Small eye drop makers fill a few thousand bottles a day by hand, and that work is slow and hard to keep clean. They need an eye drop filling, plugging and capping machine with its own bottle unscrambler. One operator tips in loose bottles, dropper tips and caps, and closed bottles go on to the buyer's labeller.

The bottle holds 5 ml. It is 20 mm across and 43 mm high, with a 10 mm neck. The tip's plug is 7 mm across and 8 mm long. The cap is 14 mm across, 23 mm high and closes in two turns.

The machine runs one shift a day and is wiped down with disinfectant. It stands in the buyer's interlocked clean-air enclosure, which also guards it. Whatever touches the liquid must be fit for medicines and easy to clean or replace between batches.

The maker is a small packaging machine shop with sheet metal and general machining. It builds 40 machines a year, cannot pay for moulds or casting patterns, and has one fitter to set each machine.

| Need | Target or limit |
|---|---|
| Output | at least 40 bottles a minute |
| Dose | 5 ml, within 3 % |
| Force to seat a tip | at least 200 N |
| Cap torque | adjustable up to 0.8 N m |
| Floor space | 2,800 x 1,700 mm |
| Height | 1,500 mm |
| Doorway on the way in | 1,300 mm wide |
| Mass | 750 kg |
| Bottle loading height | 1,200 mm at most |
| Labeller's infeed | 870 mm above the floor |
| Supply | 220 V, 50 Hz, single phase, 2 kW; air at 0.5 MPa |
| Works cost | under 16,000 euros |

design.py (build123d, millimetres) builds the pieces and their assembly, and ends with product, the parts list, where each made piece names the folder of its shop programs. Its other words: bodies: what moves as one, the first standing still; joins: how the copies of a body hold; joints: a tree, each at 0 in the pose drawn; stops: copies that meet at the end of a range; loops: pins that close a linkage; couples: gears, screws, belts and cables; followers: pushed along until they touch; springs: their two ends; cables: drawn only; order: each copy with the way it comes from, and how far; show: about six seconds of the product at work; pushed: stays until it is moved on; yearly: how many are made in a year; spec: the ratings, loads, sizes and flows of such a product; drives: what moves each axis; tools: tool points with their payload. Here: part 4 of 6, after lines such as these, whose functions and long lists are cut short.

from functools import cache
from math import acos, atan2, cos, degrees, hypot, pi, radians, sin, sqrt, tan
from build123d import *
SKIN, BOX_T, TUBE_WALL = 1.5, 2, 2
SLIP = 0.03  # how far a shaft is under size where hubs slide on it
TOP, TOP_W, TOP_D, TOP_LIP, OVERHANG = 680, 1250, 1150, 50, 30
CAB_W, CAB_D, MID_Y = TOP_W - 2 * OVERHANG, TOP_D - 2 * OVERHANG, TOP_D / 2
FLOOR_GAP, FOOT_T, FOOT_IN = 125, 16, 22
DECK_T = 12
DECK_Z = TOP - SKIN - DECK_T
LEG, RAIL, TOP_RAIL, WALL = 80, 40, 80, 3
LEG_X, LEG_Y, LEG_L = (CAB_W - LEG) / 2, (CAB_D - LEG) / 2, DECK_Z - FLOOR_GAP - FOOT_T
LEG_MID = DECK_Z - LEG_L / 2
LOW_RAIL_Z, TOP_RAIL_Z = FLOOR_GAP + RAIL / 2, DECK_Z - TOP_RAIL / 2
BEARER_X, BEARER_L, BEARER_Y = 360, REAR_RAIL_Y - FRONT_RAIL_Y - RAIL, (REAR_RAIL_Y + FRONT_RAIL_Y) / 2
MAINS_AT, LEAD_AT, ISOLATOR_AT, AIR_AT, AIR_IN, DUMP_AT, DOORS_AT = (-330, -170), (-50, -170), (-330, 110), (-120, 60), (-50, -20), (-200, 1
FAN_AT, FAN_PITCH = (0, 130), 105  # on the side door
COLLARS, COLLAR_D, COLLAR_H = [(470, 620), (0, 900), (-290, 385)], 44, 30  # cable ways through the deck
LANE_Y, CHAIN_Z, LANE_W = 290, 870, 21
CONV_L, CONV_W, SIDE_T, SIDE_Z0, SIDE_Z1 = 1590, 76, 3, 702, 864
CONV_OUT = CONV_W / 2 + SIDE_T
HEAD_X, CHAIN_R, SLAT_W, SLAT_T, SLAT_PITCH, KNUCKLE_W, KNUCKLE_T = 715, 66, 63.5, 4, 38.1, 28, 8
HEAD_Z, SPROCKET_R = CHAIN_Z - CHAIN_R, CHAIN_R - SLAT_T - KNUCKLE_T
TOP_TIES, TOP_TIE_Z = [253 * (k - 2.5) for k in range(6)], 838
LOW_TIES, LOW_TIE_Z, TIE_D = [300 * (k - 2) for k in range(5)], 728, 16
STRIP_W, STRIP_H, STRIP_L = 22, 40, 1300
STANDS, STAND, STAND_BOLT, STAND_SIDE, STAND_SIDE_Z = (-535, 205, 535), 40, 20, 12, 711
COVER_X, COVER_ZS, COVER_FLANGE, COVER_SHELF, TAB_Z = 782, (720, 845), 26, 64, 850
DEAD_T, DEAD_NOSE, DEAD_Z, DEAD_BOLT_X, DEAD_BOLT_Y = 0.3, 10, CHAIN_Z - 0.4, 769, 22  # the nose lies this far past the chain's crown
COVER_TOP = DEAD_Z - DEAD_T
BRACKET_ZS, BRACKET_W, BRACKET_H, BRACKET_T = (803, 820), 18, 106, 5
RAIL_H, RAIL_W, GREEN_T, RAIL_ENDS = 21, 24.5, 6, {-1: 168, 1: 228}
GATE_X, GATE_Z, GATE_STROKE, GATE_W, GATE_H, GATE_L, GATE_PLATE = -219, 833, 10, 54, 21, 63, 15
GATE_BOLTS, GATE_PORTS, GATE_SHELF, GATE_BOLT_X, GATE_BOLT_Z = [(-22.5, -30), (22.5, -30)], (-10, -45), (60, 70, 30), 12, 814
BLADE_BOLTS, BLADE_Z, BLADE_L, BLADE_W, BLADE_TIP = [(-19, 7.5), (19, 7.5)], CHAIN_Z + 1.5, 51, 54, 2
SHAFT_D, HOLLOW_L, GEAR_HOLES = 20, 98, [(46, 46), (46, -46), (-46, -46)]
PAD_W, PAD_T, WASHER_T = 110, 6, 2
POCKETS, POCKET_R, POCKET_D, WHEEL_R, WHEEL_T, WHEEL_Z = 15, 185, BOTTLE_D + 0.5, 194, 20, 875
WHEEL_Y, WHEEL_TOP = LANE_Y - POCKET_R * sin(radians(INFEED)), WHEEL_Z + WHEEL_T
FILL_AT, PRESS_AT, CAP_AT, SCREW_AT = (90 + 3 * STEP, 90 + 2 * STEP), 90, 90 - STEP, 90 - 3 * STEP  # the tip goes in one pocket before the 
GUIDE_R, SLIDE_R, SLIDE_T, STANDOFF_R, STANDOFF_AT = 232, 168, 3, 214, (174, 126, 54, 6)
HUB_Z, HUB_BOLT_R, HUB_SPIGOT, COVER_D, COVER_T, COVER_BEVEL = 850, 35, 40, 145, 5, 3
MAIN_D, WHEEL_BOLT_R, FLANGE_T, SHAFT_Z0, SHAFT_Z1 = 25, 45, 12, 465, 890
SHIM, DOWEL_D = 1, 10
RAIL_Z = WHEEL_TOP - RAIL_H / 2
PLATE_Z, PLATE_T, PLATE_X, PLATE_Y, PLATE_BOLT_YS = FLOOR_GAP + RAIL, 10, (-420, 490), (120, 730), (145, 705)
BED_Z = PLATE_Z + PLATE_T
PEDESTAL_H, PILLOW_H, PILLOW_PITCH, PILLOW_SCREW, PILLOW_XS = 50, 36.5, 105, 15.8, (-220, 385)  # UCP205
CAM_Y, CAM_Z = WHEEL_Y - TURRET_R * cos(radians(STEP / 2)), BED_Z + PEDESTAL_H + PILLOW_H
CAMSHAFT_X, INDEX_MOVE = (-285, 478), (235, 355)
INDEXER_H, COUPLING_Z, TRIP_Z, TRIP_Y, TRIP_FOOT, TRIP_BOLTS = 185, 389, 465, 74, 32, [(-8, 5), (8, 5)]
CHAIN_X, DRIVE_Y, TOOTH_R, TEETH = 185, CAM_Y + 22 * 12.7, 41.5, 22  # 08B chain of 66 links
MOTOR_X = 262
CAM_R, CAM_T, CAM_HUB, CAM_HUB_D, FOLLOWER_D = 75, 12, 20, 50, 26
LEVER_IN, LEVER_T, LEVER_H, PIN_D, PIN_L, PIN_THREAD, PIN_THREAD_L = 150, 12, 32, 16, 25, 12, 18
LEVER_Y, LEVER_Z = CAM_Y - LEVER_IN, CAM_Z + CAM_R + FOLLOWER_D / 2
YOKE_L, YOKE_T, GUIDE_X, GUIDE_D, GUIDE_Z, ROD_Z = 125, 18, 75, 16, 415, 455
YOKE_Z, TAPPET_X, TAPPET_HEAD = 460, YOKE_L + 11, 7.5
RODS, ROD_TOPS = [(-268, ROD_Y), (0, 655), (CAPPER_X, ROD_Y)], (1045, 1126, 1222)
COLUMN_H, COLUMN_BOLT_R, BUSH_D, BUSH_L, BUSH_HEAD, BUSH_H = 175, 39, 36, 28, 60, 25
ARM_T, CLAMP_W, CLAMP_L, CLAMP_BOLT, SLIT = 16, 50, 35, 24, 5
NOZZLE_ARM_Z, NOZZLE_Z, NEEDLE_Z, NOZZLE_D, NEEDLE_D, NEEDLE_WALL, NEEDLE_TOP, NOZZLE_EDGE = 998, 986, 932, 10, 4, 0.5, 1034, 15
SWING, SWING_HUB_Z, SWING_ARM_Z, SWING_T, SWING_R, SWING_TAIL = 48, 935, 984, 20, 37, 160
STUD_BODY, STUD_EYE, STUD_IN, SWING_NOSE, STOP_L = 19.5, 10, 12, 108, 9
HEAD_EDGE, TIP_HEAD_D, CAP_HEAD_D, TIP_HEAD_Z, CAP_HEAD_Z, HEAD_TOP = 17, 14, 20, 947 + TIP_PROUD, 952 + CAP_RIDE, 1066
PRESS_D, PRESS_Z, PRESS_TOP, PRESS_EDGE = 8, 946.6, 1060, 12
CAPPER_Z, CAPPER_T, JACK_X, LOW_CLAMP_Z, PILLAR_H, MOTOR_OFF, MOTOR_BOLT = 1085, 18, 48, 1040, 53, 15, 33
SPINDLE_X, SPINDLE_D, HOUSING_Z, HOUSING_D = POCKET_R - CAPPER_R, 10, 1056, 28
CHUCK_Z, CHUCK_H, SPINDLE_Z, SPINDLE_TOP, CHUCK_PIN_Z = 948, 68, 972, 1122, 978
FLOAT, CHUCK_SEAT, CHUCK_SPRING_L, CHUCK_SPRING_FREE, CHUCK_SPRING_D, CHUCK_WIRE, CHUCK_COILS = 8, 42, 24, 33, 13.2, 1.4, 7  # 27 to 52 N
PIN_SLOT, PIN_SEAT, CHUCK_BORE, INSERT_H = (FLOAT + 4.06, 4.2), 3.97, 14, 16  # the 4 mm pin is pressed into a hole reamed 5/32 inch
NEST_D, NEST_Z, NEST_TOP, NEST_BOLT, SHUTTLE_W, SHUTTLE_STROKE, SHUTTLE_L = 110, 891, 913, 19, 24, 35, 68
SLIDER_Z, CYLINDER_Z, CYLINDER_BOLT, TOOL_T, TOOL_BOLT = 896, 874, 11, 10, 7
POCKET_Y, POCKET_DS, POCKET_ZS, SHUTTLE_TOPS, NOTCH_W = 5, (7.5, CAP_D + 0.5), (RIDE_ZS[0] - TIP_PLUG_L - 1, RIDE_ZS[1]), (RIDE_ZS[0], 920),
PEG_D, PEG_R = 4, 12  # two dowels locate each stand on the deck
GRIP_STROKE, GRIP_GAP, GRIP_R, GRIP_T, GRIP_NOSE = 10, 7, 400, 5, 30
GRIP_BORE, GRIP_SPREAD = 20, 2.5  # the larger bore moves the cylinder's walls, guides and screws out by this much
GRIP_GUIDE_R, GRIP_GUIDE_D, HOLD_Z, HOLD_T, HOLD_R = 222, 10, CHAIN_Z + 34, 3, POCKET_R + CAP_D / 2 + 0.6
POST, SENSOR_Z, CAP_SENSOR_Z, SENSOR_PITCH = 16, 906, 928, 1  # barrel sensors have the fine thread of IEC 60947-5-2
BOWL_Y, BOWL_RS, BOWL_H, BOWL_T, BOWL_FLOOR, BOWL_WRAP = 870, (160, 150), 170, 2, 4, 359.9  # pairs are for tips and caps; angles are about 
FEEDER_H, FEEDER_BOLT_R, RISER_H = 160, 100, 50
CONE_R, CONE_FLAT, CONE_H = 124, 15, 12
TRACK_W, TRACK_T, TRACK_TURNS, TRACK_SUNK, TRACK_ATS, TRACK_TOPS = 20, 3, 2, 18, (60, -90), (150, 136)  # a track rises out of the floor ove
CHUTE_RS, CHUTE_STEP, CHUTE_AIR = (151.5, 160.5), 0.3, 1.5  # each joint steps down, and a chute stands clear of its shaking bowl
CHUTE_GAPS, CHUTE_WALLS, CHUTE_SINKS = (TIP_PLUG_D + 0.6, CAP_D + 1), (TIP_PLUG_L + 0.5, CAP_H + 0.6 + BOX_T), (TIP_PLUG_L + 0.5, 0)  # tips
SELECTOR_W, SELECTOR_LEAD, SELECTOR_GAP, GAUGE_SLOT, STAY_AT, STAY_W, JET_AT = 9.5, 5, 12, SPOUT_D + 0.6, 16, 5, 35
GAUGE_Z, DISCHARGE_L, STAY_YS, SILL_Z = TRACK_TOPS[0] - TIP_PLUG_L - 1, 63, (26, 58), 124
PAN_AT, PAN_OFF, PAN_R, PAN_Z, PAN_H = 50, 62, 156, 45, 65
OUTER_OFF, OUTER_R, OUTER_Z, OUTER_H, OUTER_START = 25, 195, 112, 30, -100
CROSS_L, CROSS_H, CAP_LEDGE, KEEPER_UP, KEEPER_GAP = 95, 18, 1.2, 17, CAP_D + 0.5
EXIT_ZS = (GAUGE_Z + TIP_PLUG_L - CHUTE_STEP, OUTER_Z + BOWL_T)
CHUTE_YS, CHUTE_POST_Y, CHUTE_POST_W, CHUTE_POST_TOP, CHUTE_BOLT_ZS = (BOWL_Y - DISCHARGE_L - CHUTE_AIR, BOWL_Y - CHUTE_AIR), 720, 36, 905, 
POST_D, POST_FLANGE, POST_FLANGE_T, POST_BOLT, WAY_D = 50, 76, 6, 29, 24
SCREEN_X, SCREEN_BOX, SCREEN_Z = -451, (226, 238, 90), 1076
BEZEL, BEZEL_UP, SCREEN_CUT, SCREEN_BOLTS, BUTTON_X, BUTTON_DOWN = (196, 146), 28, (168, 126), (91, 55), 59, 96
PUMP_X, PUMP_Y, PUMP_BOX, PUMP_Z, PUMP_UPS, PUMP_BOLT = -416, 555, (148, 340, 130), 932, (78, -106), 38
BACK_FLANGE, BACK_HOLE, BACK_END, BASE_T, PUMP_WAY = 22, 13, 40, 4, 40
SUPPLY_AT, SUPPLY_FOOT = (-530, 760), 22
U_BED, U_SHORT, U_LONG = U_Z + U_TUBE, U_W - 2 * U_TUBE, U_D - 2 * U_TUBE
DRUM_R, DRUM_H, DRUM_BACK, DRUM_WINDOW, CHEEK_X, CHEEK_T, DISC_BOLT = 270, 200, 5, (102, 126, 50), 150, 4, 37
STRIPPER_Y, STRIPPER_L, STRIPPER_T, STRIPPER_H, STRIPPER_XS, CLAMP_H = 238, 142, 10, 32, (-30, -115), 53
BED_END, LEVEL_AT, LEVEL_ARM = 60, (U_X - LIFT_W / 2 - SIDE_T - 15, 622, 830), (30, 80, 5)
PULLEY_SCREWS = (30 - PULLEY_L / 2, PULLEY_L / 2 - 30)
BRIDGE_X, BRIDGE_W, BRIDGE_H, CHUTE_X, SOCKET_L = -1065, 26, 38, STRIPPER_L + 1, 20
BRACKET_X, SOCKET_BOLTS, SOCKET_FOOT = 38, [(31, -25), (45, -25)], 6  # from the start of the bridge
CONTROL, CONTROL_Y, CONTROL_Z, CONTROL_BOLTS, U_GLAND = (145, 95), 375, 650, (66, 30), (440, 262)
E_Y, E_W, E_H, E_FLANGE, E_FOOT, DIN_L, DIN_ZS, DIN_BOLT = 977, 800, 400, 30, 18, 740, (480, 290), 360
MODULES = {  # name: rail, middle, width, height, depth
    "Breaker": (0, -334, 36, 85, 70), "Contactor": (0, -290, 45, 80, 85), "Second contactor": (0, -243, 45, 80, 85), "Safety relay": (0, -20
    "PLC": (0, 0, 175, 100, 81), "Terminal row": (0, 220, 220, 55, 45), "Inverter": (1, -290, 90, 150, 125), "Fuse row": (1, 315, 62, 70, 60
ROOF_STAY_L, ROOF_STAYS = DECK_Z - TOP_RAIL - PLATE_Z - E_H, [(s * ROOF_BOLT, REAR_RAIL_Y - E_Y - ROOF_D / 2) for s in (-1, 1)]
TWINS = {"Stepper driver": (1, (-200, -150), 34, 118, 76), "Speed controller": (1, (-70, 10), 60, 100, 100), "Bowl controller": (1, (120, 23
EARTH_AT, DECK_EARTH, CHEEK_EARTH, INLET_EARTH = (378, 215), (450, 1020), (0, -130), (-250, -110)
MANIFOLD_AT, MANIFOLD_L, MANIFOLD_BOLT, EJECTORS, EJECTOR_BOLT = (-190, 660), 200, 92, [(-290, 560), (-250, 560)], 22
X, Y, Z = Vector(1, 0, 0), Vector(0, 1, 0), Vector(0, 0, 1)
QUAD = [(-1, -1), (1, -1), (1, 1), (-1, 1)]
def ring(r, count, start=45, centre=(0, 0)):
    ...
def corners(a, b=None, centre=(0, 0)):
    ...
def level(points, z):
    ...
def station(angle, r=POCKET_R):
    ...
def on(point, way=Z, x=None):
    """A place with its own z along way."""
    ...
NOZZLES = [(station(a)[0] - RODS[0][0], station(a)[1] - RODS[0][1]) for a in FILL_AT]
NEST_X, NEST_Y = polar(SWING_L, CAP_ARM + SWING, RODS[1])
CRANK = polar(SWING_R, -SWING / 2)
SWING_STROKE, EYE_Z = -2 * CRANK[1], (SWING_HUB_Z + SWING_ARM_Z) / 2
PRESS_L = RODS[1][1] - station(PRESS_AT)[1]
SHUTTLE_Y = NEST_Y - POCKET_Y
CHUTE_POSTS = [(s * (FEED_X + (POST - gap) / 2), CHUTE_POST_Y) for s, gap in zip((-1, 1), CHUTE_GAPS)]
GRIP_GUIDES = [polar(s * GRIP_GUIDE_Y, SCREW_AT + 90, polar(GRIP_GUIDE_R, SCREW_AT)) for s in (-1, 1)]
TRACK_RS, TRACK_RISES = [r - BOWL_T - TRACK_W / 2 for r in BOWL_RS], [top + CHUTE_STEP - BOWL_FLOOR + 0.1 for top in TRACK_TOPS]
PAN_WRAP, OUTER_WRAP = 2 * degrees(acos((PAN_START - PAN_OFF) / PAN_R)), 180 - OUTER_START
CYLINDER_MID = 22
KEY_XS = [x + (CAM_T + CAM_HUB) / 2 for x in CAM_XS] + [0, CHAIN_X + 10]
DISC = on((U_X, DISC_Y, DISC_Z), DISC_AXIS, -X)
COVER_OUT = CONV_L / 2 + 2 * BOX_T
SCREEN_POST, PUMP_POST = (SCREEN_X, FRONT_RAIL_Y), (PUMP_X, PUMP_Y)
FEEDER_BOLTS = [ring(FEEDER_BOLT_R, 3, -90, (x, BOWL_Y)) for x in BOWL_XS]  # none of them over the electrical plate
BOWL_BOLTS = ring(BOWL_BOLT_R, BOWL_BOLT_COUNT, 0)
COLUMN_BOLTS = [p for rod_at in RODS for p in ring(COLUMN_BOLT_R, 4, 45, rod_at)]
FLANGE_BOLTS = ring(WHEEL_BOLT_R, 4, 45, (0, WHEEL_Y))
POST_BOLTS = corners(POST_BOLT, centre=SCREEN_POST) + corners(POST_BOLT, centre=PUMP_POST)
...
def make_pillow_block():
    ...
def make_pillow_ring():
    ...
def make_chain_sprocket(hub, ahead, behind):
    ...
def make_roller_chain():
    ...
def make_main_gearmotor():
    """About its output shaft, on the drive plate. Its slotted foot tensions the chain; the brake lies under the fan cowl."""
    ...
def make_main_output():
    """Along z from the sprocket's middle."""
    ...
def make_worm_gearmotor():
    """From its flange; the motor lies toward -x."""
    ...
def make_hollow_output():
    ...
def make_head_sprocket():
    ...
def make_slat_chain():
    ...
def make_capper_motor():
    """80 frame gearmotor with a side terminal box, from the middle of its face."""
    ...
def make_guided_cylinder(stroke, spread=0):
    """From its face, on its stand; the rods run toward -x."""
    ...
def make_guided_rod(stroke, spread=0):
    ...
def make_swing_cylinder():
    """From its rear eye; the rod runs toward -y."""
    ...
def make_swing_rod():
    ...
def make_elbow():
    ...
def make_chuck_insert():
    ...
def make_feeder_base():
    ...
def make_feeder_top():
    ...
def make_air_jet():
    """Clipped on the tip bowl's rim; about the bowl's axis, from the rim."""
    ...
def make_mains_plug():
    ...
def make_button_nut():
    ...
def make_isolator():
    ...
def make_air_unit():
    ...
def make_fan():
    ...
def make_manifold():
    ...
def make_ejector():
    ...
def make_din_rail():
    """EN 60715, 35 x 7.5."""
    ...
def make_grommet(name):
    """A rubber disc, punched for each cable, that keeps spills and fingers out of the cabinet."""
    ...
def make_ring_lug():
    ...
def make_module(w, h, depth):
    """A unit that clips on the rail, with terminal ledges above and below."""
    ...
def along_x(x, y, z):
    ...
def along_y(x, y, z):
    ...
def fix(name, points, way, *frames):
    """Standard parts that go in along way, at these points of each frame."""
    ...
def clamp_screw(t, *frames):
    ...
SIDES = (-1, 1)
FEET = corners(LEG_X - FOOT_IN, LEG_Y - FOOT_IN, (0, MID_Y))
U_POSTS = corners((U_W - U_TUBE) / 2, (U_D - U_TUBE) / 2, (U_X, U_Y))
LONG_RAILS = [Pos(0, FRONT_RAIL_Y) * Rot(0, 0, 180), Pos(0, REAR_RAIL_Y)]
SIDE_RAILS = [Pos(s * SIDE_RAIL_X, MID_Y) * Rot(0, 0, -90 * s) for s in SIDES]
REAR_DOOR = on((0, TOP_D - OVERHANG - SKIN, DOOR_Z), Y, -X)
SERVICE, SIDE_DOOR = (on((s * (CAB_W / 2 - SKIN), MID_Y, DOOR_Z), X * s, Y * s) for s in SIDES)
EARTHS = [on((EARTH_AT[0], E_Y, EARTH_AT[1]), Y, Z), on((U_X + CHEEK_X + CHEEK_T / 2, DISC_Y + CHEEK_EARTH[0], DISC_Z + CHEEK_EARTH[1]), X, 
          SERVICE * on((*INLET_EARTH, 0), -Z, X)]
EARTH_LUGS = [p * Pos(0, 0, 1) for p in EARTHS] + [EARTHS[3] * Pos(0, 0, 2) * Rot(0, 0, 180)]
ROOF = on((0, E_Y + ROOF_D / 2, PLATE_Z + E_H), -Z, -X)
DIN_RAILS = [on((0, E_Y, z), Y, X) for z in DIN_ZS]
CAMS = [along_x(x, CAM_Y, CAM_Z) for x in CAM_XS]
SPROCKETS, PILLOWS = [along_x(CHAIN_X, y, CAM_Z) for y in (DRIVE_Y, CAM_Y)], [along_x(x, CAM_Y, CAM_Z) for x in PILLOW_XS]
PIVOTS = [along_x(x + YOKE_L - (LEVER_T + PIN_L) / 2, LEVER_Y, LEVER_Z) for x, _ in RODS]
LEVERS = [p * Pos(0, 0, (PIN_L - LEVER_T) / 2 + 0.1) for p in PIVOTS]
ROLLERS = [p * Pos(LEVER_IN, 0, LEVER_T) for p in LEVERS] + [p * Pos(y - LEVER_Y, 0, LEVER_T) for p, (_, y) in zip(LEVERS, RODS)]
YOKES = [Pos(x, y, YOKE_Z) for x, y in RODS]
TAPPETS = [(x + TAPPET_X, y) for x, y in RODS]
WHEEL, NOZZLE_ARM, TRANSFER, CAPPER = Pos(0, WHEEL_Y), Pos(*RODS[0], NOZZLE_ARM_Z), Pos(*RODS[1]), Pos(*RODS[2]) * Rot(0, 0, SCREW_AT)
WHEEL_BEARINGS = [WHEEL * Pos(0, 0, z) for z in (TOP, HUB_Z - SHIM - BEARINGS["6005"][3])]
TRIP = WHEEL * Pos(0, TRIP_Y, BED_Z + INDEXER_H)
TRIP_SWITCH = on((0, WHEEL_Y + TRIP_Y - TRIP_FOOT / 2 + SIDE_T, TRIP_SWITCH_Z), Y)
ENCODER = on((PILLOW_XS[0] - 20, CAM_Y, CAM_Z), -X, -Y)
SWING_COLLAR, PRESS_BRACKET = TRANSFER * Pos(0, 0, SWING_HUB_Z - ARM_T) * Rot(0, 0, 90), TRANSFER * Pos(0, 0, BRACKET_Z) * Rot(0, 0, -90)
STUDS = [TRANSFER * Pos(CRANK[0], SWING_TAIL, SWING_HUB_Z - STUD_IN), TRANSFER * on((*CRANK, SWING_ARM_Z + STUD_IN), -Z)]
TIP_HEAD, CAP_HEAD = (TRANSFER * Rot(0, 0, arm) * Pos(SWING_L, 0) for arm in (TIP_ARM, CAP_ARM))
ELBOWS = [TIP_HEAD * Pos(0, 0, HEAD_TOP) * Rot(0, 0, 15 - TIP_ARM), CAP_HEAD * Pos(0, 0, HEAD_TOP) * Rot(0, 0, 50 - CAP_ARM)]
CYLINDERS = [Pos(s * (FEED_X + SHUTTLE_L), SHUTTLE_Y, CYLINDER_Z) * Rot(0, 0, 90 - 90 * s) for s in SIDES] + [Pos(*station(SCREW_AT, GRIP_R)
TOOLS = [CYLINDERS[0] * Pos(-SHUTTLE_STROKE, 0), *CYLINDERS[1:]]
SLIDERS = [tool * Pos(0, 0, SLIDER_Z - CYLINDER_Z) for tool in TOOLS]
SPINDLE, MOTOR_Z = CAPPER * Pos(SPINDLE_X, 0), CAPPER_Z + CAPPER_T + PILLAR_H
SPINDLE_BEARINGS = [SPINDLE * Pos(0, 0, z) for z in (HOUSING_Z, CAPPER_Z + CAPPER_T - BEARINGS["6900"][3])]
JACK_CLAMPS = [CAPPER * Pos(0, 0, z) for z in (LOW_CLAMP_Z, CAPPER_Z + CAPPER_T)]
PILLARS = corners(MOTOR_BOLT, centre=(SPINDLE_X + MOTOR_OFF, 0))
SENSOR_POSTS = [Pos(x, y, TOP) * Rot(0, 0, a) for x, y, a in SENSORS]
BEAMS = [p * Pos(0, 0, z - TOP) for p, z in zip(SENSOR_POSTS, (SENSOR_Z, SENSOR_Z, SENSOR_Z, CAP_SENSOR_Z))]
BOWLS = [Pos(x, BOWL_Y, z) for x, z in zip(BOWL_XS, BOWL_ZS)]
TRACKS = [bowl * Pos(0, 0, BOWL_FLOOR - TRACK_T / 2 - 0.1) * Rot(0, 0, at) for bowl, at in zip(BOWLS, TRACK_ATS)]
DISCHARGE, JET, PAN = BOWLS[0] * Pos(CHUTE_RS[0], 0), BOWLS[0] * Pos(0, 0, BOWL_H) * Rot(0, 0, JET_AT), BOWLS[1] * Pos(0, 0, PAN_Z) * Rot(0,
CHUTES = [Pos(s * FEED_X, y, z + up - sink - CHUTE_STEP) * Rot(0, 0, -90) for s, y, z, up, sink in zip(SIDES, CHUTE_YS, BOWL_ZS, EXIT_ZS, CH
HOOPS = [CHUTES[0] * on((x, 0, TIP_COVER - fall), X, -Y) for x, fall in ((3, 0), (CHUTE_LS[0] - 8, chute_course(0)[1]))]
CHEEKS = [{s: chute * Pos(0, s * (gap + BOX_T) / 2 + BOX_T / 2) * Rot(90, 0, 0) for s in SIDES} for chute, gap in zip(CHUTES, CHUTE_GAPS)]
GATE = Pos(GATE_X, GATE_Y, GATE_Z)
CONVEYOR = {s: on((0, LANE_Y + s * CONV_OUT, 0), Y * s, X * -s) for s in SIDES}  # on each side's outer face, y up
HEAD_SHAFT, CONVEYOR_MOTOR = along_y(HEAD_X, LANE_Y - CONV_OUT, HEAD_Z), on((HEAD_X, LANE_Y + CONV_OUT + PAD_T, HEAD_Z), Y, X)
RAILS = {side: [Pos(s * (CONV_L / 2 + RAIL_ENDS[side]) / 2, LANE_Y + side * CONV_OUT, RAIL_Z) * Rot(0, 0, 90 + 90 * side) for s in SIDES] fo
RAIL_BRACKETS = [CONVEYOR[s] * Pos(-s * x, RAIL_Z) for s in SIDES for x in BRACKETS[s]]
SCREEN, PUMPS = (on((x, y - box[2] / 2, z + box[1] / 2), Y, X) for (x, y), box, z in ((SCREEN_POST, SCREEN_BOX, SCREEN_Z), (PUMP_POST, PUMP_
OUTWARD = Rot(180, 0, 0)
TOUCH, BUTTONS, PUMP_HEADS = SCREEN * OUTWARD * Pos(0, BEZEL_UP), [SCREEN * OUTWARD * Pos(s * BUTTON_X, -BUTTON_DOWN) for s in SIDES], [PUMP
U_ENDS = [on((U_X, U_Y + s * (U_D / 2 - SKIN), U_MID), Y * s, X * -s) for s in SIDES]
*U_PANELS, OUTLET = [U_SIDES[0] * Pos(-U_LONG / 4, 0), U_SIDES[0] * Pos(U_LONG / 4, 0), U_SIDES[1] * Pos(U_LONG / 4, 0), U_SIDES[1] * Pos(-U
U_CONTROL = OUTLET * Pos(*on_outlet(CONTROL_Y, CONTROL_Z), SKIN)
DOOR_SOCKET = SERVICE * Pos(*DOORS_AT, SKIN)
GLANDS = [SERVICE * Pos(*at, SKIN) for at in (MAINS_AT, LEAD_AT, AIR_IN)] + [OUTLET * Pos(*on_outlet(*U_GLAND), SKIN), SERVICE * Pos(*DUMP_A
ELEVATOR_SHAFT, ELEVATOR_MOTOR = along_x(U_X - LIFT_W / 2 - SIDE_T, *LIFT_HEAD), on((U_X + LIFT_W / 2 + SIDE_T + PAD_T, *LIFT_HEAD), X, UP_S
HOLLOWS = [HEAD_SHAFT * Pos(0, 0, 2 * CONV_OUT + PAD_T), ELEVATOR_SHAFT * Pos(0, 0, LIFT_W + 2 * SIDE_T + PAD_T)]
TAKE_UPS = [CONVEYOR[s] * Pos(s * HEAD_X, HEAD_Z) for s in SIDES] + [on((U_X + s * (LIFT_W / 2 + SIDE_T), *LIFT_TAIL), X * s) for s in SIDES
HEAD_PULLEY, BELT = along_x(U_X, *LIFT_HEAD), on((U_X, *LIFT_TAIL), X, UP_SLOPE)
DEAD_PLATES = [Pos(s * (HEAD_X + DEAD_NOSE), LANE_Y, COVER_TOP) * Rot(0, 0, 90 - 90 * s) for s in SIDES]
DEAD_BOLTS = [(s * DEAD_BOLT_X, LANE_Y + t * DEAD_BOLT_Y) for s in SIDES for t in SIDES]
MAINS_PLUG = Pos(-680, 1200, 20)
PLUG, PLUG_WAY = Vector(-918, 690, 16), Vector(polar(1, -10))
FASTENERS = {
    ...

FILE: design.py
    "Tappet": fix("ISO4017 M12x120", level(TAPPETS, LEVER_Z + FOLLOWER_D / 2 + TAPPET_HEAD), Z),
    "Tappet nut": fix("ISO4035 M12", level(TAPPETS, YOKE_Z + YOKE_T), -Z),
    "Sprocket set screw": fix("ISO4026 M6x10", [(0, 25.5, 14)], -Y, *SPROCKETS),
    "Pillow block set screw": fix("ISO4026 M6x6", [(0, MAIN_D / 2 + 6, PILLOW_SCREW)], -Y, *PILLOWS),
    "Hollow shaft set screw": fix("ISO4026 M6x6", [(0, -(SHAFT_D - SLIP) / 2 - 6, HOLLOW_L - 7)], Y, *HOLLOWS),
    "Yoke screw": clamp_screw(YOKE_T, *YOKES),
    "Guide pin screw": fix("ISO4762 M8x30", level(GUIDE_PINS, TOP), -Z),
    "Column screw": fix("ISO4762 M6x25", level(COLUMN_BOLTS, TOP + FLANGE_T), -Z),
    "Bush screw": fix("ISO7380 M5x8", [(x, y + 25, TOP + COLUMN_H - BUSH_L / 2) for x, y in RODS], -Y),
    "Wheel column screw": fix("ISO4762 M8x25", level(FLANGE_BOLTS, TOP + FLANGE_T), -Z),
    "Hub set screw": fix("ISO4026 M8x25", [(0, 40.5, HUB_Z + 14)], -Y, WHEEL),
    "Wheel dowel": fix("ISO2338 10x30", [(HUB_BOLT_R, 0, WHEEL_Z - 15)], -Z, WHEEL),
    "Grip guide screw": fix("ISO7380 M5x25", level(GRIP_GUIDES, HOLD_Z + HOLD_T), -Z, WHEEL),
    "Wheel screw": fix("ISO4762 M6x45", level(ring(HUB_BOLT_R, 4), WHEEL_TOP + COVER_T), -Z, WHEEL),
    "Post screw": fix("ISO4762 M8x30", level(UNDER_BOLTS, DECK_Z), Z),
    "Stand dowel": fix(f"ISO2338 {PEG_D}x20", level(PEGS, TOP - 11), -Z),
    "Supply screw": fix("ISO4762 M8x80", level([SUPPLY_AT], DECK_Z), Z),
    "Stand screw": fix("ISO4762 M8x30", level(STAND_BOLTS, DECK_Z), Z),
    "Tip feeder screw": fix("ISO4762 M8x30", level(FEEDER_BOLTS[0], DECK_Z), Z),
    "Cap feeder screw": fix("ISO4762 M8x80", level(FEEDER_BOLTS[1], DECK_Z), Z),
    "Sensor nut": fix("ISO4035 M8x1", [(POST / 2, 0, 0)], -X, *BEAMS),
    "Earth stud": ("ISO7380 M6x12", [EARTHS[k] * on((0, 0, -t), -Z) for k, t in ((0, BOX_T), (1, CHEEK_T), (3, SKIN))]),
    "Deck earth stud": fix("ISO7380 M6x25", level([DECK_EARTH], TOP), -Z),
    "Earth nut": ("ISO4032 M6", [p * Pos(0, 0, 1 + lugs) for p, lugs in zip(EARTHS, (1, 1, 1, 2))]),
    "Bowl screw": fix("ISO4762 M10x40", [(0, 0, BOWL_FLOOR + CONE_H + SKIN + 2.5)], -Z, *BOWLS),
    "Bowl floor screw, thread lock": fix("ISO7380 M6x16", level(BOWL_BOLTS, BOWL_FLOOR), -Z, *BOWLS),
    "Chute screw": ("ISO7380 M5x12", [on((x - s * (POST / 2 + BOX_T), y, z), X * -s) for s, (x, y) in zip(SIDES, CHUTE_POSTS) for z in CHUTE_BOLT_ZS]),
    "Nest screw": fix("ISO4762 M5x30", level(corners(NEST_X, NEST_BOLT, (0, SHUTTLE_Y)), NEST_TOP), -Z),
    "Cylinder screw": fix("ISO4762 M5x35", [(CYLINDER_MID, s * CYLINDER_BOLT, 24) for s in SIDES], -Z, *CYLINDERS[:2]),
    "Grip cylinder screw": fix("ISO4762 M5x40", [(CYLINDER_MID, s * (CYLINDER_BOLT + GRIP_SPREAD), 24 + GRIP_SPREAD) for s in SIDES], -Z, CYLINDERS[2]),
    "Tip shuttle screw": fix("ISO4762 M4x30", [(-TOOL_T / 2, s * TOOL_BOLT, SHUTTLE_TOPS[0] - SLIDER_Z) for s in SIDES], -Z, SLIDERS[0]),
    "Cap shuttle screw": fix("ISO4762 M4x30", [(-TOOL_T / 2, s * TOOL_BOLT, SHUTTLE_TOPS[1] - SLIDER_Z) for s in SIDES], -Z, SLIDERS[1]),
    "Grip screw": fix("ISO4762 M4x12", [(-TOOL_T / 2, s * TOOL_BOLT, GRIP_T) for s in SIDES], -Z, SLIDERS[2]),
    "Arm clamp screw": clamp_screw(ARM_T, NOZZLE_ARM, SWING_COLLAR, PRESS_BRACKET, *JACK_CLAMPS),
    "Nozzle set screw": ("ISO4026 M5x10", [NOZZLE_ARM * on((x, y + s * NOZZLE_EDGE, ARM_T / 2), Y * s) for s, (x, y) in zip(SIDES, NOZZLES)]),
    "Tip head set screw": fix("ISO4026 M5x10", [(TIP_HEAD_D / 2 + 10, 0, SWING_ARM_Z + SWING_T / 2)], -X, TIP_HEAD),
    "Cap head set screw": fix("ISO4026 M5x6", [(CAP_HEAD_D / 2 + 6, 0, SWING_ARM_Z + SWING_T / 2)], -X, CAP_HEAD),
    "Press pin set screw": fix("ISO4026 M5x10", [(PRESS_L + PRESS_D / 2 + 10, 0, ARM_T / 2)], -X, PRESS_BRACKET),
    "Stud screw": fix("ISO7380 M5x6", [(0, 0, STUD_IN + STUD_BODY + STUD_EYE + 0.2)], -Z, *STUDS),
    "Jack stud": fix("ROD M12x120", [(JACK_X, 0, LOW_CLAMP_Z + 110)], -Z, CAPPER),
    "Jack nut": ("ISO4035 M12", [CAPPER * on((JACK_X, 0, z), Z * s) for z, s in ((LOW_CLAMP_Z, -1), (LOW_CLAMP_Z + ARM_T, 1), (CAPPER_Z, -1), (CAPPER_Z + CAPPER_T + ARM_T, 1))]),
    "Pillar screw": fix("ISO4762 M5x25", level(PILLARS, CAPPER_Z), Z, CAPPER),
    "Capper motor screw": fix("ISO4762 M5x50", level(PILLARS, MOTOR_Z + 40), -Z, CAPPER),
    "Chuck pin": fix("ISO2338 4x24", [(0, -12, CHUCK_PIN_Z)], -Y, SPINDLE),
    "Top tie screw": fix("ISO7380 M6x35", level([(x, TOP_TIE_Z) for x in TOP_TIES], 0), -Z, *CONVEYOR.values()),
    "Low tie screw": fix("ISO7380 M6x12", level([(x, LOW_TIE_Z) for x in LOW_TIES], 0), -Z, *CONVEYOR.values()),
    "Stand side screw": fix("ISO7380 M6x12", [(s * STAND_SIDE - x, STAND_SIDE_Z, 0) for x in STANDS for s in SIDES], -Z, CONVEYOR[1]),
    "Tail screw": fix("ISO7380 M8x16", [(0, 0, WASHER_T)], -Z, *TAKE_UPS[:2]),
    "End cover screw": fix("ISO7380 M5x12", [(s * COVER_X, z, BOX_T) for s in SIDES for z in COVER_ZS], -Z, *CONVEYOR.values()),
    "Dead plate screw": fix("ISO7380 M4x8", level(DEAD_BOLTS, DEAD_Z), -Z),
    "Dead plate nut": fix("ISO4032 M4", level(DEAD_BOLTS, COVER_TOP - BOX_T), Z),
    "Bracket screw": fix("ISO7380 M5x16", [(0, z - RAIL_Z, BRACKET_T) for z in BRACKET_ZS], -Z, *RAIL_BRACKETS),
    "Rail screw": fix("ISO7380 M5x12", [(0, 0, BRACKET_T)], -Z, *RAIL_BRACKETS),
    "Rail nut": ("ISO4032 M5", [bracket * Pos(0, 0, -6.7) for bracket in RAIL_BRACKETS]),
    "Gate bracket screw": fix("ISO7380 M5x16", [(GATE_X + s * GATE_BOLT_X, GATE_BOLT_Z, SIDE_T) for s in SIDES], -Z, CONVEYOR[-1]),
    "Gate screw": fix("ISO4762 M4x30", level(GATE_BOLTS, GATE_H) + level(BLADE_BOLTS, BLADE_Z + BOX_T - GATE_Z), -Z, GATE),
    "Gate nut": fix("ISO4032 M4", level(GATE_BOLTS, -SIDE_T), Z, GATE),
    "Gearmotor screw": fix("ISO4762 M6x16", level(GEAR_HOLES, 8), -Z, CONVEYOR_MOTOR, ELEVATOR_MOTOR),
    "Flange screw": fix("ISO7380 M8x16", level(POST_BOLTS, TOP + POST_FLANGE_T), -Z),
    "Screen screw": fix("ISO7380 M4x6", level(corners(*SCREEN_BOLTS), -BOX_T), Z, TOUCH),
    "Pump screw": fix("ISO7380 M4x16", level(corners(PUMP_BOLT), 5), -Z, *PUMP_HEADS),
    "Back screw": ("ISO7380 M4x12", [frame * on((i * w / 2, j * (h / 2 - BACK_END), d - BACK_HOLE), X * i) for frame, (w, h, d) in ((SCREEN, SCREEN_BOX), (PUMPS, PUMP_BOX)) for i, j in QUAD]),
    "End panel screw": fix("ISO7380 M5x8", level(panel_holes(U_SHORT), SKIN), -Z, *U_ENDS),

    "Side panel screw": fix("ISO7380 M5x8", level(panel_holes(U_LONG / 2), SKIN), -Z, *U_PANELS, OUTLET),
    "Control screw": fix("ISO7380 M4x6", level(corners(*CONTROL_BOLTS), -SKIN), Z, U_CONTROL),
    "Disc motor screw": fix("ISO10642 M6x16", level(corners(DISC_BOLT), 0), -Z, DISC),
    "Disc hub set screw": fix("ISO4026 M6x10", [(0, 16.5, 20)], -Y, DISC),
    "Pulley set screw": fix("ISO4026 M8x25", [(0, (SHAFT_D - SLIP) / 2 + 25, z) for z in PULLEY_SCREWS], -Y, HEAD_PULLEY),
    "Level sensor nut": ("ISO4035 M12x1", [Pos(LEVEL_AT) * Pos(0, 0, LEVEL_ARM[2]), on(LEVEL_AT, -Z)]),
    "Take-up screw": fix("ISO7380 M8x16", [(0, 0, WASHER_T)], -Z, *TAKE_UPS[2:]),
    "Stripper screw": fix("ISO7380 M4x10", [(x, STRIPPER_Y - STRIPPER_T / 2, -DRUM_BACK) for x in STRIPPER_XS], Z, DISC),
    "Righting chute screw": fix("ISO7380 M5x12", level(SOCKET_BOLTS, SOCKET_FOOT - BOX_T), -Z, Pos(BRIDGE_X, LANE_Y, CHAIN_Z)),
    "Bridge screw": fix("ISO7380 M5x16", [(-COVER_OUT - SIDE_T, LANE_Y, TAB_Z)], X),
}
RIVETED = {  # where a wall is too thin to tap: what its screws clamp, its thickness, and the piece that each nut sits in
    "Front panel": (SKIN, WALL, ["Leg-1"] * 3 + ["Leg-2"] * 3),
    "Door": (SKIN, WALL, [f"{way} {rail} rail-{k}" for way, k in (("Side", 1), ("Side", 2), ("Long", 2)) for rail in ("low", "top") * 3]),
    "Deck": (DECK_T, WALL, [f"Long top rail-{k}" for k in (1, 2, 1, 2)] + [f"Side top rail-{k}" for k in (1, 2, 2, 1)]),
    "Drive plate": (PLATE_T, WALL, [f"Bearer-{k}" for k in (1, 1, 2, 2)]),
    "Electrical plate": (BOX_T, WALL, ["Bearer-1", "Bearer-2"]),
    "DIN rail": (1, BOX_T, ["Electrical plate-1"] * 4),
    "Drip roof": (SKIN, BOX_T, ["Electrical plate-1"] * 2),
    "Roof stay": (SKIN + ROOF_STAY_L, WALL, ["Long top rail-2"] * 2),
    "End cover": (BOX_T, SIDE_T, ["Front side-1"] * 4 + ["Rear side-1"] * 4),
    "Bracket": (BRACKET_T, SIDE_T, ["Front side-1"] * 8 + ["Rear side-1"] * 8),
    "Gate bracket": (SIDE_T, SIDE_T, ["Front side-1"] * 2),
    "Bridge": (SIDE_T, BOX_T, ["End cover-1"]),
    "Pump": (5, BOX_T, ["Pump box-1"] * 8),
    "Back": (BOX_T, BOX_T, ["Screen back-1"] * 4 + ["Pump back-1"] * 4),
}


def thread_of(name):
    return int(FASTENERS[name][0].split(" M")[1].split("x")[0])


def rivet_nuts(name):
    grip, wall, _ = RIVETED[name]
    return copies(make_rivet_nut(thread_of(name + " screw"), wall), [p * Pos(0, 0, -grip) for p in FASTENERS[name + " screw"][1]])


def fasteners(name):
    size, places = FASTENERS[name]
    return copies(standard(size), places)


def copies(piece, places):
    return [place * piece for place in places]


def module(name):
    rail, x, *size = {**MODULES, **TWINS}[name]
    return copies(make_module(*size), [DIN_RAILS[rail] * Pos(at, 0) for at in (x if name in TWINS else [x])])


if __name__ == "__main__":
    assembly = Compound(children=[
        *copies(make_leg(), [Pos(*p, LEG_MID) * Rot(*r) for p, r in zip(corners(LEG_X, LEG_Y, (0, MID_Y)), ((0, 0, 0), (0, 180, 0), (0, 0, 180), (180, 0, 0)))]),  # Leg
        *copies(make_foot_plate(), [Pos(*p, FLOOR_GAP) * Rot(0, 0, 90 * k) for k, p in enumerate(corners(LEG_X, LEG_Y, (0, MID_Y)))]),  # Foot plate
        *copies(make_long_top_rail(), [Pos(0, 0, TOP_RAIL_Z) * r for r in LONG_RAILS]),  # Long top rail
        *copies(make_side_top_rail(), [Pos(0, 0, TOP_RAIL_Z) * r for r in SIDE_RAILS]),  # Side top rail
        *copies(make_long_low_rail(), [Pos(0, 0, LOW_RAIL_Z) * r for r in LONG_RAILS]),  # Long low rail
        *copies(make_side_low_rail(), [Pos(0, 0, LOW_RAIL_Z) * r for r in SIDE_RAILS]),  # Side low rail
        *copies(make_bearer(), [Pos(s * BEARER_X, BEARER_Y, LOW_RAIL_Z) for s in SIDES]),  # Bearer
        Pos(0, MID_Y, FLOOR_GAP - SKIN) * make_floor_sheet(),  # Floor sheet-1
        *copies(make_foot_pad(), [Pos(*p) for p in FEET + U_POSTS]),  # Foot pad
        *copies(make_foot_stem(), [Pos(*p) for p in FEET + U_POSTS]),  # Foot stem
        Pos(0, 0, DECK_Z) * make_deck(),  # Deck-1
        on((0, MID_Y, TOP), -Z, -X) * make_worktop(),  # Worktop-1
        *copies(make_cable_collar(), [Pos(*p, TOP) for p in COLLARS]),  # Cable collar
        Pos(*COLLARS[0], TOP) * make_grommet("Right grommet"),  # Right grommet-1
        Pos(*COLLARS[1], TOP) * make_grommet("Rear grommet"),  # Rear grommet-1
        Pos(*COLLARS[2], TOP) * make_grommet("Left grommet"),  # Left grommet-1
        on((0, OVERHANG, (DECK_Z + FLOOR_GAP) / 2 - 1), Y, X) * make_front_panel(),  # Front panel-1
        REAR_DOOR * make_rear_door(),  # Rear door-1
        SIDE_DOOR * make_side_door(),  # Side door-1
        SERVICE * make_service_panel(),  # Service panel-1
        SIDE_DOOR * Pos(*FAN_AT) * OUTWARD * make_fan(),  # Fan-1
        SERVICE * Pos(*ISOLATOR_AT, SKIN) * make_isolator(),  # Isolator-1
        SERVICE * Pos(*ISOLATOR_AT) * OUTWARD * make_button_nut(),  # Isolator nut-1
        SERVICE * Pos(*AIR_AT, SKIN) * make_air_unit(),  # Filter regulator-1
        DOOR_SOCKET * stack([(16, 16), (20, 4), (14, 9)], -16),  # Door socket-1
        *copies(make_gland(), GLANDS),  # Gland
        on(PLUG, PLUG_WAY) * stack([(20, 8), (30, 20), (27, 22), (32, 25), (30, 40), (28, 20)]),  # Inline plug-1
        MAINS_PLUG * make_mains_plug(),  # Mains plug-1
        on((0, E_Y, PLATE_Z + E_H / 2), -Y, X) * make_electrical_plate(),  # Electrical plate-1
        *copies(make_din_rail(), DIN_RAILS),  # DIN rail
        ROOF * make_drip_roof(),  # Drip roof-1
        *copies(make_roof_stay(), [ROOF * Pos(*p, -ROOF_STAY_L) for p in ROOF_STAYS]),  # Roof stay
        *copies(stack([(11, 1)], bore=6.4), EARTHS),  # Earth lock washer
        *copies(make_ring_lug(), EARTH_LUGS),  # Earth lug
        Pos(*SCREEN_POST, DECK_Z - TOP_RAIL) * stack([(WAY_D + 6, 2), (WAY_D + 0.2, WALL)], -2, WAY_D - 6),  # Screen grommet-1
        Pos(*PUMP_POST, DECK_Z) * stack([(PUMP_WAY + 6, 2), (PUMP_WAY + 0.2, 10)], -2, PUMP_WAY - 6),  # Pump grommet-1
        *module("Breaker"),  # Breaker
        *module("Contactor"),  # Contactor
        *module("Second contactor"),  # Second contactor
        *module("Fuse row"),  # Fuse row
        *module("Safety relay"),  # Safety relay
        *module("Power supply"),  # Power supply
        *module("PLC"),  # PLC
        *module("Terminal row"),  # Terminal row
        *module("Inverter"),  # Inverter
        *module("Stepper driver"),  # Stepper driver
        *module("Speed controller"),  # Speed controller
        *module("Bowl controller"),  # Bowl controller
        Pos(*MANIFOLD_AT, BED_Z) * make_manifold(),  # Valve manifold-1
        *copies(make_ejector(), [Pos(*p, BED_Z) for p in EJECTORS]),  # Vacuum ejector

        Pos(0, 0, PLATE_Z) * make_drive_plate(),  # Drive plate-1
        Pos(MOTOR_X, DRIVE_Y, BED_Z) * make_main_gearmotor(),  # Main gearmotor-1
        SPROCKETS[0] * make_main_output(),  # Main output shaft-1
        SPROCKETS[0] * make_chain_sprocket(50, 22, 3),  # Drive sprocket-1
        SPROCKETS[1] * make_chain_sprocket(68, 34, 11),  # Overload clutch-1
        SPROCKETS[1] * make_roller_chain(),  # Roller chain-1
        along_x(CAMSHAFT_X[0], CAM_Y, CAM_Z) * make_camshaft(),  # Camshaft-1
        *copies(make_key(MAIN_D), [*(along_x(x, CAM_Y, CAM_Z) for x in KEY_XS), along_x(CHAIN_X + 10, DRIVE_Y, CAM_Z), WHEEL * Pos(0, 0, HUB_Z + 20)]),  # Key
        WHEEL * Pos(0, 0, BED_Z) * make_indexer_housing(),  # Indexer housing-1
        along_x(0, CAM_Y, CAM_Z) * make_indexer_cam(),  # Indexer cam-1
        WHEEL * Pos(0, 0, CAM_Z) * make_indexer_turret(),  # Indexer turret-1
        *copies(make_pedestal(), [Pos(x, CAM_Y, BED_Z) for x in PILLOW_XS]),  # Pedestal
        *copies(make_pillow_block(), [Pos(x, CAM_Y, BED_Z + PEDESTAL_H) for x in PILLOW_XS]),  # Pillow block
        *copies(make_pillow_ring(), PILLOWS),  # Pillow block inner ring
        ENCODER * make_encoder_plate(),  # Encoder plate-1
        ENCODER * Pos(0, 0, SKIN) * make_encoder(),  # Camshaft encoder-1
        ENCODER * Pos(0, 0, SKIN) * stack([(36, 42)], 1, MAIN_D),  # Camshaft encoder hub-1
        *copies(make_lift_cam(), CAMS[::2]),  # Lift cam
        CAMS[1] * make_transfer_cam(),  # Transfer cam-1
        *copies(make_pivot_stand(), [Pos(x, LEVER_Y, BED_Z) for x in PIVOT_XS]),  # Pivot stand
        *copies(make_short_lever(), LEVERS[::2]),  # Short lever
        LEVERS[1] * make_long_lever(),  # Long lever-1
        *copies(stack([(PIN_D + 4, PIN_L)], (LEVER_T - PIN_L) / 2, PIN_D), LEVERS),  # Lever bush
        *copies(make_shoulder_screw(), PIVOTS),  # Pivot screw
        *copies(make_track_roller(), ROLLERS[:3]),  # Track roller
        *copies(make_track_roller(), ROLLERS[3:]),  # Tappet roller

        *copies(make_lift_column(), [Pos(*p, TOP) for p in RODS]),  # Lift column
        *copies(make_rod_bush(), [on((*p, z), way) for z, way in ((TOP + COLUMN_H - BUSH_L, Z), (TOP + BUSH_L, -Z)) for p in RODS]),  # Rod bush
        Pos(*RODS[0], ROD_Z) * make_nozzle_rod(),  # Nozzle rod-1
        Pos(*RODS[1], ROD_Z) * make_transfer_rod(),  # Transfer rod-1
        Pos(*RODS[2], ROD_Z) * make_capper_rod(),  # Capper rod-1
        *copies(make_yoke(), YOKES),  # Yoke
        *copies(stack([(GUIDE_D + 4, YOKE_T)], bore=GUIDE_D), [p * Pos(GUIDE_X, 0) for p in YOKES]),  # Yoke bush
        *copies(make_guide_pin(), [Pos(*p, GUIDE_Z) for p in GUIDE_PINS]),  # Guide pin
        *copies(make_lift_spring(), [p * Pos(0, 0, YOKE_T) for p in YOKES[::2]]),  # Lift spring
        YOKES[1] * Pos(0, 0, YOKE_T) * make_press_spring(),  # Press spring-1

        WHEEL * Pos(0, 0, TOP) * make_wheel_column(),  # Wheel column-1
        *copies(make_outer_ring("6005"), WHEEL_BEARINGS),  # Wheel bearing outer ring
        *copies(make_inner_ring("6005"), WHEEL_BEARINGS),  # Wheel bearing inner ring
        WHEEL * Pos(0, 0, SHAFT_Z0) * make_wheel_shaft(),  # Wheel shaft-1
        *copies(stack([(31, SHIM)], bore=MAIN_D + 0.1), [WHEEL * Pos(0, 0, z - SHIM) for z in (TOP, HUB_Z)]),  # Shim ring
        WHEEL * Pos(0, 0, TOP - SHIM - 15) * stack([(45, 15)], bore=MAIN_D),  # Shaft collar-1
        WHEEL * Pos(0, 0, COUPLING_Z) * make_safety_coupling(),  # Safety coupling-1
        TRIP * make_trip_bracket(),  # Trip bracket-1
        TRIP_SWITCH * stack([(8, 42)], -18),  # Trip switch-1
        WHEEL * Pos(0, 0, HUB_Z) * make_wheel_hub(),  # Wheel hub-1
        WHEEL * Pos(0, 0, WHEEL_Z) * make_star_wheel(),  # Star wheel-1
        WHEEL * Pos(0, 0, WHEEL_TOP) * make_hub_cover(),  # Hub cover-1
        *copies(make_guide_standoff(), [Pos(*p, TOP) for p in STANDOFFS]),  # Guide standoff
        Pos(*station(PRESS_AT), TOP) * make_anvil_post(),  # Anvil post-1
        WHEEL * Pos(0, 0, CHAIN_Z - SLIDE_T) * make_slide_plate(),  # Slide plate-1
        *copies(make_guide_spacer(), [Pos(*p, CHAIN_Z) for p in STANDOFFS]),  # Guide spacer
        WHEEL * Pos(0, 0, WHEEL_Z) * make_outer_guide(),  # Outer guide-1
        *copies(stack([(6, 40), (12, 5), (18, 5)], -40), [Pos(*p, WHEEL_TOP) for p in STANDOFFS]),  # Thumb screw
        *copies(make_sensor_post(), SENSOR_POSTS[:3]),  # Sensor post
        SENSOR_POSTS[3] * make_cap_sensor_post(),  # Cap sensor post-1
        *copies(stack([(8, 42)], -18), [p * on((0, 0, 0), X) for p in BEAMS]),  # Sensor

        NOZZLE_ARM * make_nozzle_arm(),  # Nozzle arm-1
        *copies(make_nozzle_body(), [Pos(*station(a), NOZZLE_Z) for a in FILL_AT]),  # Nozzle body
        *copies(make_needle(), [Pos(*station(a), NEEDLE_Z) for a in FILL_AT]),  # Needle
        *copies(stack([(8, 8)], -9, NEEDLE_D), [Pos(*station(a), NEEDLE_TOP) for a in FILL_AT]),  # Hose clip

        SWING_COLLAR * make_swing_collar(),  # Swing collar-1
        TRANSFER * Pos(0, 0, SWING_HUB_Z + 0.1) * make_swing_hub(),  # Swing hub-1
        TRANSFER * Pos(0, 0, SWING_ARM_Z) * Rot(0, 0, -SWING / 2) * make_swing_arm(),  # Swing arm-1
        *copies(make_cylinder_stud(), STUDS),  # Cylinder stud
        TRANSFER * Pos(CRANK[0], SWING_TAIL, EYE_Z) * make_swing_cylinder(),  # Swing cylinder-1
        TRANSFER * Pos(*CRANK, EYE_Z) * make_swing_rod(),  # Swing piston rod-1
        TIP_HEAD * Pos(0, 0, TIP_HEAD_Z) * make_tip_head(),  # Tip head-1
        CAP_HEAD * Pos(0, 0, CAP_HEAD_Z) * make_cap_head(),  # Cap head-1
        *copies(make_elbow(), ELBOWS),  # Elbow fitting
        PRESS_BRACKET * make_press_bracket(),  # Press bracket-1
        Pos(*station(PRESS_AT), PRESS_Z) * make_press_pin(),  # Press pin-1
        *copies(make_nest_stand(), [Pos(s * NEST_X, SHUTTLE_Y, TOP) for s in SIDES]),  # Nest stand
        *copies(make_nest(), [Pos(s * NEST_X, NEST_Y, NEST_Z) for s in SIDES]),  # Nest
        *copies(make_cylinder_stand(), [p * Pos(CYLINDER_MID, 0, TOP - CYLINDER_Z) for p in CYLINDERS[:2]]),  # Cylinder stand
        CYLINDERS[2] * Pos(CYLINDER_MID, 0, TOP - CYLINDER_Z) * make_grip_stand(),  # Grip stand-1
        *copies(make_guided_cylinder(SHUTTLE_STROKE), CYLINDERS[:2]),  # Shuttle cylinder
        *copies(make_guided_rod(SHUTTLE_STROKE), TOOLS[:2]),  # Shuttle piston rod
        SLIDERS[0] * Pos(-SHUTTLE_L, 0) * make_tip_shuttle(),  # Tip shuttle-1
        SLIDERS[1] * Pos(-SHUTTLE_L, 0) * make_cap_shuttle(),  # Cap shuttle-1

        *copies(make_jack_clamp(), JACK_CLAMPS),  # Jack clamp
        CAPPER * Pos(0, 0, CAPPER_Z) * make_capper_plate(),  # Capper plate-1
        *copies(make_motor_pillar(), [CAPPER * Pos(*p, CAPPER_Z + CAPPER_T) for p in PILLARS]),  # Motor pillar
        SPINDLE * Pos(MOTOR_OFF, 0, MOTOR_Z) * make_capper_motor(),  # Capper motor-1
        SPINDLE * Pos(0, 0, MOTOR_Z) * stack([(SPINDLE_D, 57.9)], -28),  # Capper motor shaft-1
        SPINDLE * Pos(0, 0, CAPPER_Z + CAPPER_T) * stack([(13.5, 2), (36, 45)], bore=SPINDLE_D),  # Magnetic clutch-1
        SPINDLE * Pos(0, 0, HOUSING_Z) * make_spindle_housing(),  # Spindle housing-1
        *copies(make_outer_ring("6900"), SPINDLE_BEARINGS),  # Spindle bearing outer ring
        *copies(make_inner_ring("6900"), SPINDLE_BEARINGS),  # Spindle bearing inner ring
        SPINDLE * Pos(0, 0, SPINDLE_Z) * make_spindle(),  # Spindle-1
        SPINDLE * Pos(0, 0, CHUCK_Z) * make_chuck(),  # Chuck-1
        SPINDLE * Pos(0, 0, CHUCK_Z) * make_chuck_insert(),  # Chuck insert-1
        SPINDLE * Pos(0, 0, CHUCK_Z + INSERT_H) * make_chuck_liner(),  # Chuck liner-1
        SPINDLE * Pos(0, 0, CHUCK_Z + CHUCK_SEAT) * make_chuck_spring(),  # Chuck spring-1
        CYLINDERS[2] * make_guided_cylinder(GRIP_STROKE, GRIP_SPREAD),  # Grip cylinder-1
        TOOLS[2] * make_guided_rod(GRIP_STROKE, GRIP_SPREAD),  # Grip piston rod-1
        SLIDERS[2] * make_grip_yoke(),  # Grip yoke-1
        SLIDERS[2] * make_grip_pad(),  # Grip pad-1
        *copies(make_grip_guide(), [WHEEL * Pos(*p, WHEEL_TOP) for p in GRIP_GUIDES]),  # Grip guide
        WHEEL * Pos(0, 0, HOLD_Z) * Rot(0, 0, SCREW_AT) * make_hold_down(),  # Hold down-1

        *copies(make_feeder_riser(), [Pos(*p, TOP) for p in FEEDER_BOLTS[1] + [SUPPLY_AT]]),  # Feeder riser
        *copies(make_feeder_base(), [p * Pos(0, 0, -FEEDER_H) for p in BOWLS]),  # Feeder base
        *copies(make_feeder_top(), BOWLS),  # Feeder top
        BOWLS[0] * make_tip_bowl_floor(),  # Tip bowl floor-1
        BOWLS[1] * make_cap_bowl_floor(),  # Cap bowl floor-1
        *copies(make_cone_spacer(), [p * Pos(0, 0, BOWL_FLOOR) for p in BOWLS]),  # Cone spacer
        *copies(make_bowl_cone(), [p * on((0, 0, BOWL_FLOOR + CONE_H), -Z) for p in BOWLS]),  # Bowl cone
        *copies(stack([(21, 2.5)], BOWL_FLOOR + CONE_H + SKIN, 10.7), BOWLS),  # Bowl lock washer
        BOWLS[0] * make_tip_bowl_wall(),  # Tip bowl wall-1
        BOWLS[1] * make_cap_bowl_wall(),  # Cap bowl wall-1
        TRACKS[0] * make_tip_track(),  # Tip track-1
        TRACKS[1] * make_cap_track(),  # Cap track-1
        BOWLS[0] * Pos(0, 0, TRACK_TOPS[0] - BOWL_T) * make_tip_selector(),  # Tip selector-1
        BOWLS[0] * Pos(0, 0, GAUGE_Z - BOWL_T) * make_tip_gauge(),  # Tip gauge-1
        BOWLS[0] * Rot(0, 0, STAY_AT) * on((CHUTE_RS[0], BOWL_T / 2, SILL_Z), -Y, X) * make_selector_stay(),  # Selector stay-1
        *copies(make_discharge_stay(), [DISCHARGE * on((0, -y, SILL_Z + STAY_W), -Y, X) for y in STAY_YS]),  # Discharge stay
        *copies(make_discharge_rail(), [DISCHARGE * Pos(s * (SELECTOR_W + CHUTE_GAPS[0] / 2) / 2, -DISCHARGE_L / 2 - 0.25, EXIT_ZS[0] - BOWL_T) for s in SIDES]),  # Discharge rail
        JET * make_air_jet(),  # Air jet-1
        BOWLS[1] * Pos(CROSS_L / 2 + 0.4, -TRACK_RS[1], TRACK_TOPS[1] - BOWL_T) * make_cross_over(),  # Cross over-1
        PAN * make_return_pan_floor(),  # Return pan floor-1
        PAN * Pos(PAN_OFF, 0, BOWL_T) * make_return_pan_wall(),  # Return pan wall-1
        BOWLS[1] * Pos(0, 0, OUTER_Z) * make_outer_track_floor(),  # Outer track floor-1
        BOWLS[1] * Pos(OUTER_OFF, 0, EXIT_ZS[1]) * Rot(0, 0, OUTER_START + OUTER_WRAP / 2) * make_outer_track_wall(),  # Outer track wall-1
        BOWLS[1] * Pos(0, 0, EXIT_ZS[1] + KEEPER_UP) * make_cap_keeper(),  # Cap keeper-1
        *copies(make_chute_post(), [Pos(*p, TOP) for p in CHUTE_POSTS]),  # Chute post
        CHUTES[0] * make_tip_chute_floor(),  # Tip chute floor-1

        CHUTES[0] * make_tip_chute_cover(),  # Tip chute cover-1
        *copies(make_tip_chute_hoop(), HOOPS),  # Tip chute hoop
        CHEEKS[0][1] * make_tip_chute_cheek(),  # Tip chute cheek-1
        CHEEKS[0][-1] * make_tip_chute_rail(),  # Tip chute rail-1
        CHUTES[1] * make_cap_chute_floor(),  # Cap chute floor-1
        CHUTES[1] * make_cap_chute_cover(),  # Cap chute cover-1
        CHEEKS[1][-1] * make_cap_chute_cheek(),  # Cap chute cheek-1
        CHEEKS[1][1] * make_cap_chute_rail(),  # Cap chute rail-1

        on((0, LANE_Y - CONV_W / 2, HEAD_Z), -Y, X) * make_front_side(),  # Front side-1
        on((0, LANE_Y + CONV_OUT, HEAD_Z), -Y, X) * make_rear_side(),  # Rear side-1
        *copies(make_bearing_boss(), [HEAD_SHAFT, ELEVATOR_SHAFT]),  # Bearing boss
        *copies(make_outer_ring("6203"), [HEAD_SHAFT, ELEVATOR_SHAFT]),  # Head bearing outer ring
        *copies(make_inner_ring("6203"), [HEAD_SHAFT, ELEVATOR_SHAFT]),  # Head bearing inner ring
        HEAD_SHAFT * make_head_shaft(),  # Head shaft-1
        *copies(make_key(SHAFT_D), [HEAD_SHAFT * Pos(0, 0, CONV_OUT), *(p * Pos(0, 0, 47) for p in HOLLOWS), HEAD_PULLEY]),  # Small key
        HEAD_SHAFT * Pos(0, 0, CONV_OUT) * make_head_sprocket(),  # Head sprocket-1
        *copies(make_worm_gearmotor(), [CONVEYOR_MOTOR, ELEVATOR_MOTOR]),  # Worm gearmotor
        *copies(make_hollow_output(), HOLLOWS),  # Hollow output shaft
        along_y(-HEAD_X, LANE_Y - CONV_W / 2, HEAD_Z) * make_tail_axle(),  # Tail axle-1
        along_y(-HEAD_X, LANE_Y - CONV_W / 2 + 0.5, HEAD_Z) * make_tail_wheel(),  # Tail wheel-1
        along_y(HEAD_X, LANE_Y, HEAD_Z) * make_slat_chain(),  # Slat chain-1
        *copies(make_low_tie(), [along_y(x, LANE_Y - CONV_W / 2, LOW_TIE_Z) for x in LOW_TIES]),  # Low tie
        *copies(make_top_tie(), [along_y(x, LANE_Y - CONV_W / 2 + STRIP_W, TOP_TIE_Z) for x in TOP_TIES]),  # Top tie
        *copies(make_wear_strip(), [Pos(0, LANE_Y + s * (CONV_W - STRIP_W) / 2, CHAIN_Z - SLAT_T - STRIP_H / 2) for s in SIDES]),  # Wear strip
        *copies(make_conveyor_stand(), [Pos(x, LANE_Y, TOP) for x in STANDS]),  # Conveyor stand
        *copies(make_end_cover(), [on((s * COVER_OUT, LANE_Y, (SIDE_Z0 + COVER_TOP) / 2), X * -s, Y * -s) for s in SIDES]),  # End cover
        *copies(make_dead_plate(), DEAD_PLATES),  # Dead plate
        *copies(make_rail_bracket(), RAIL_BRACKETS),  # Rail bracket
        *copies(make_front_rail(), RAILS[-1]),  # Front rail
        *copies(make_rear_rail(), RAILS[1]),  # Rear rail
        *copies(make_front_rail_strip(), [p * Pos(0, RAIL_W) for p in RAILS[-1]]),  # Front rail strip
        *copies(make_rear_rail_strip(), [p * Pos(0, RAIL_W) for p in RAILS[1]]),  # Rear rail strip
        *copies(make_motor_pad(), [p * Pos(0, 0, -PAD_T) for p in (CONVEYOR_MOTOR, ELEVATOR_MOTOR)]),  # Motor pad
        *copies(stack([(16.6, WASHER_T)], bore=8.7), TAKE_UPS),  # Take-up lock washer
        on((GATE_X, LANE_Y - CONV_OUT - GATE_SHELF[1] / 2, GATE_Z), -Z, -X) * make_gate_bracket(),  # Gate bracket-1
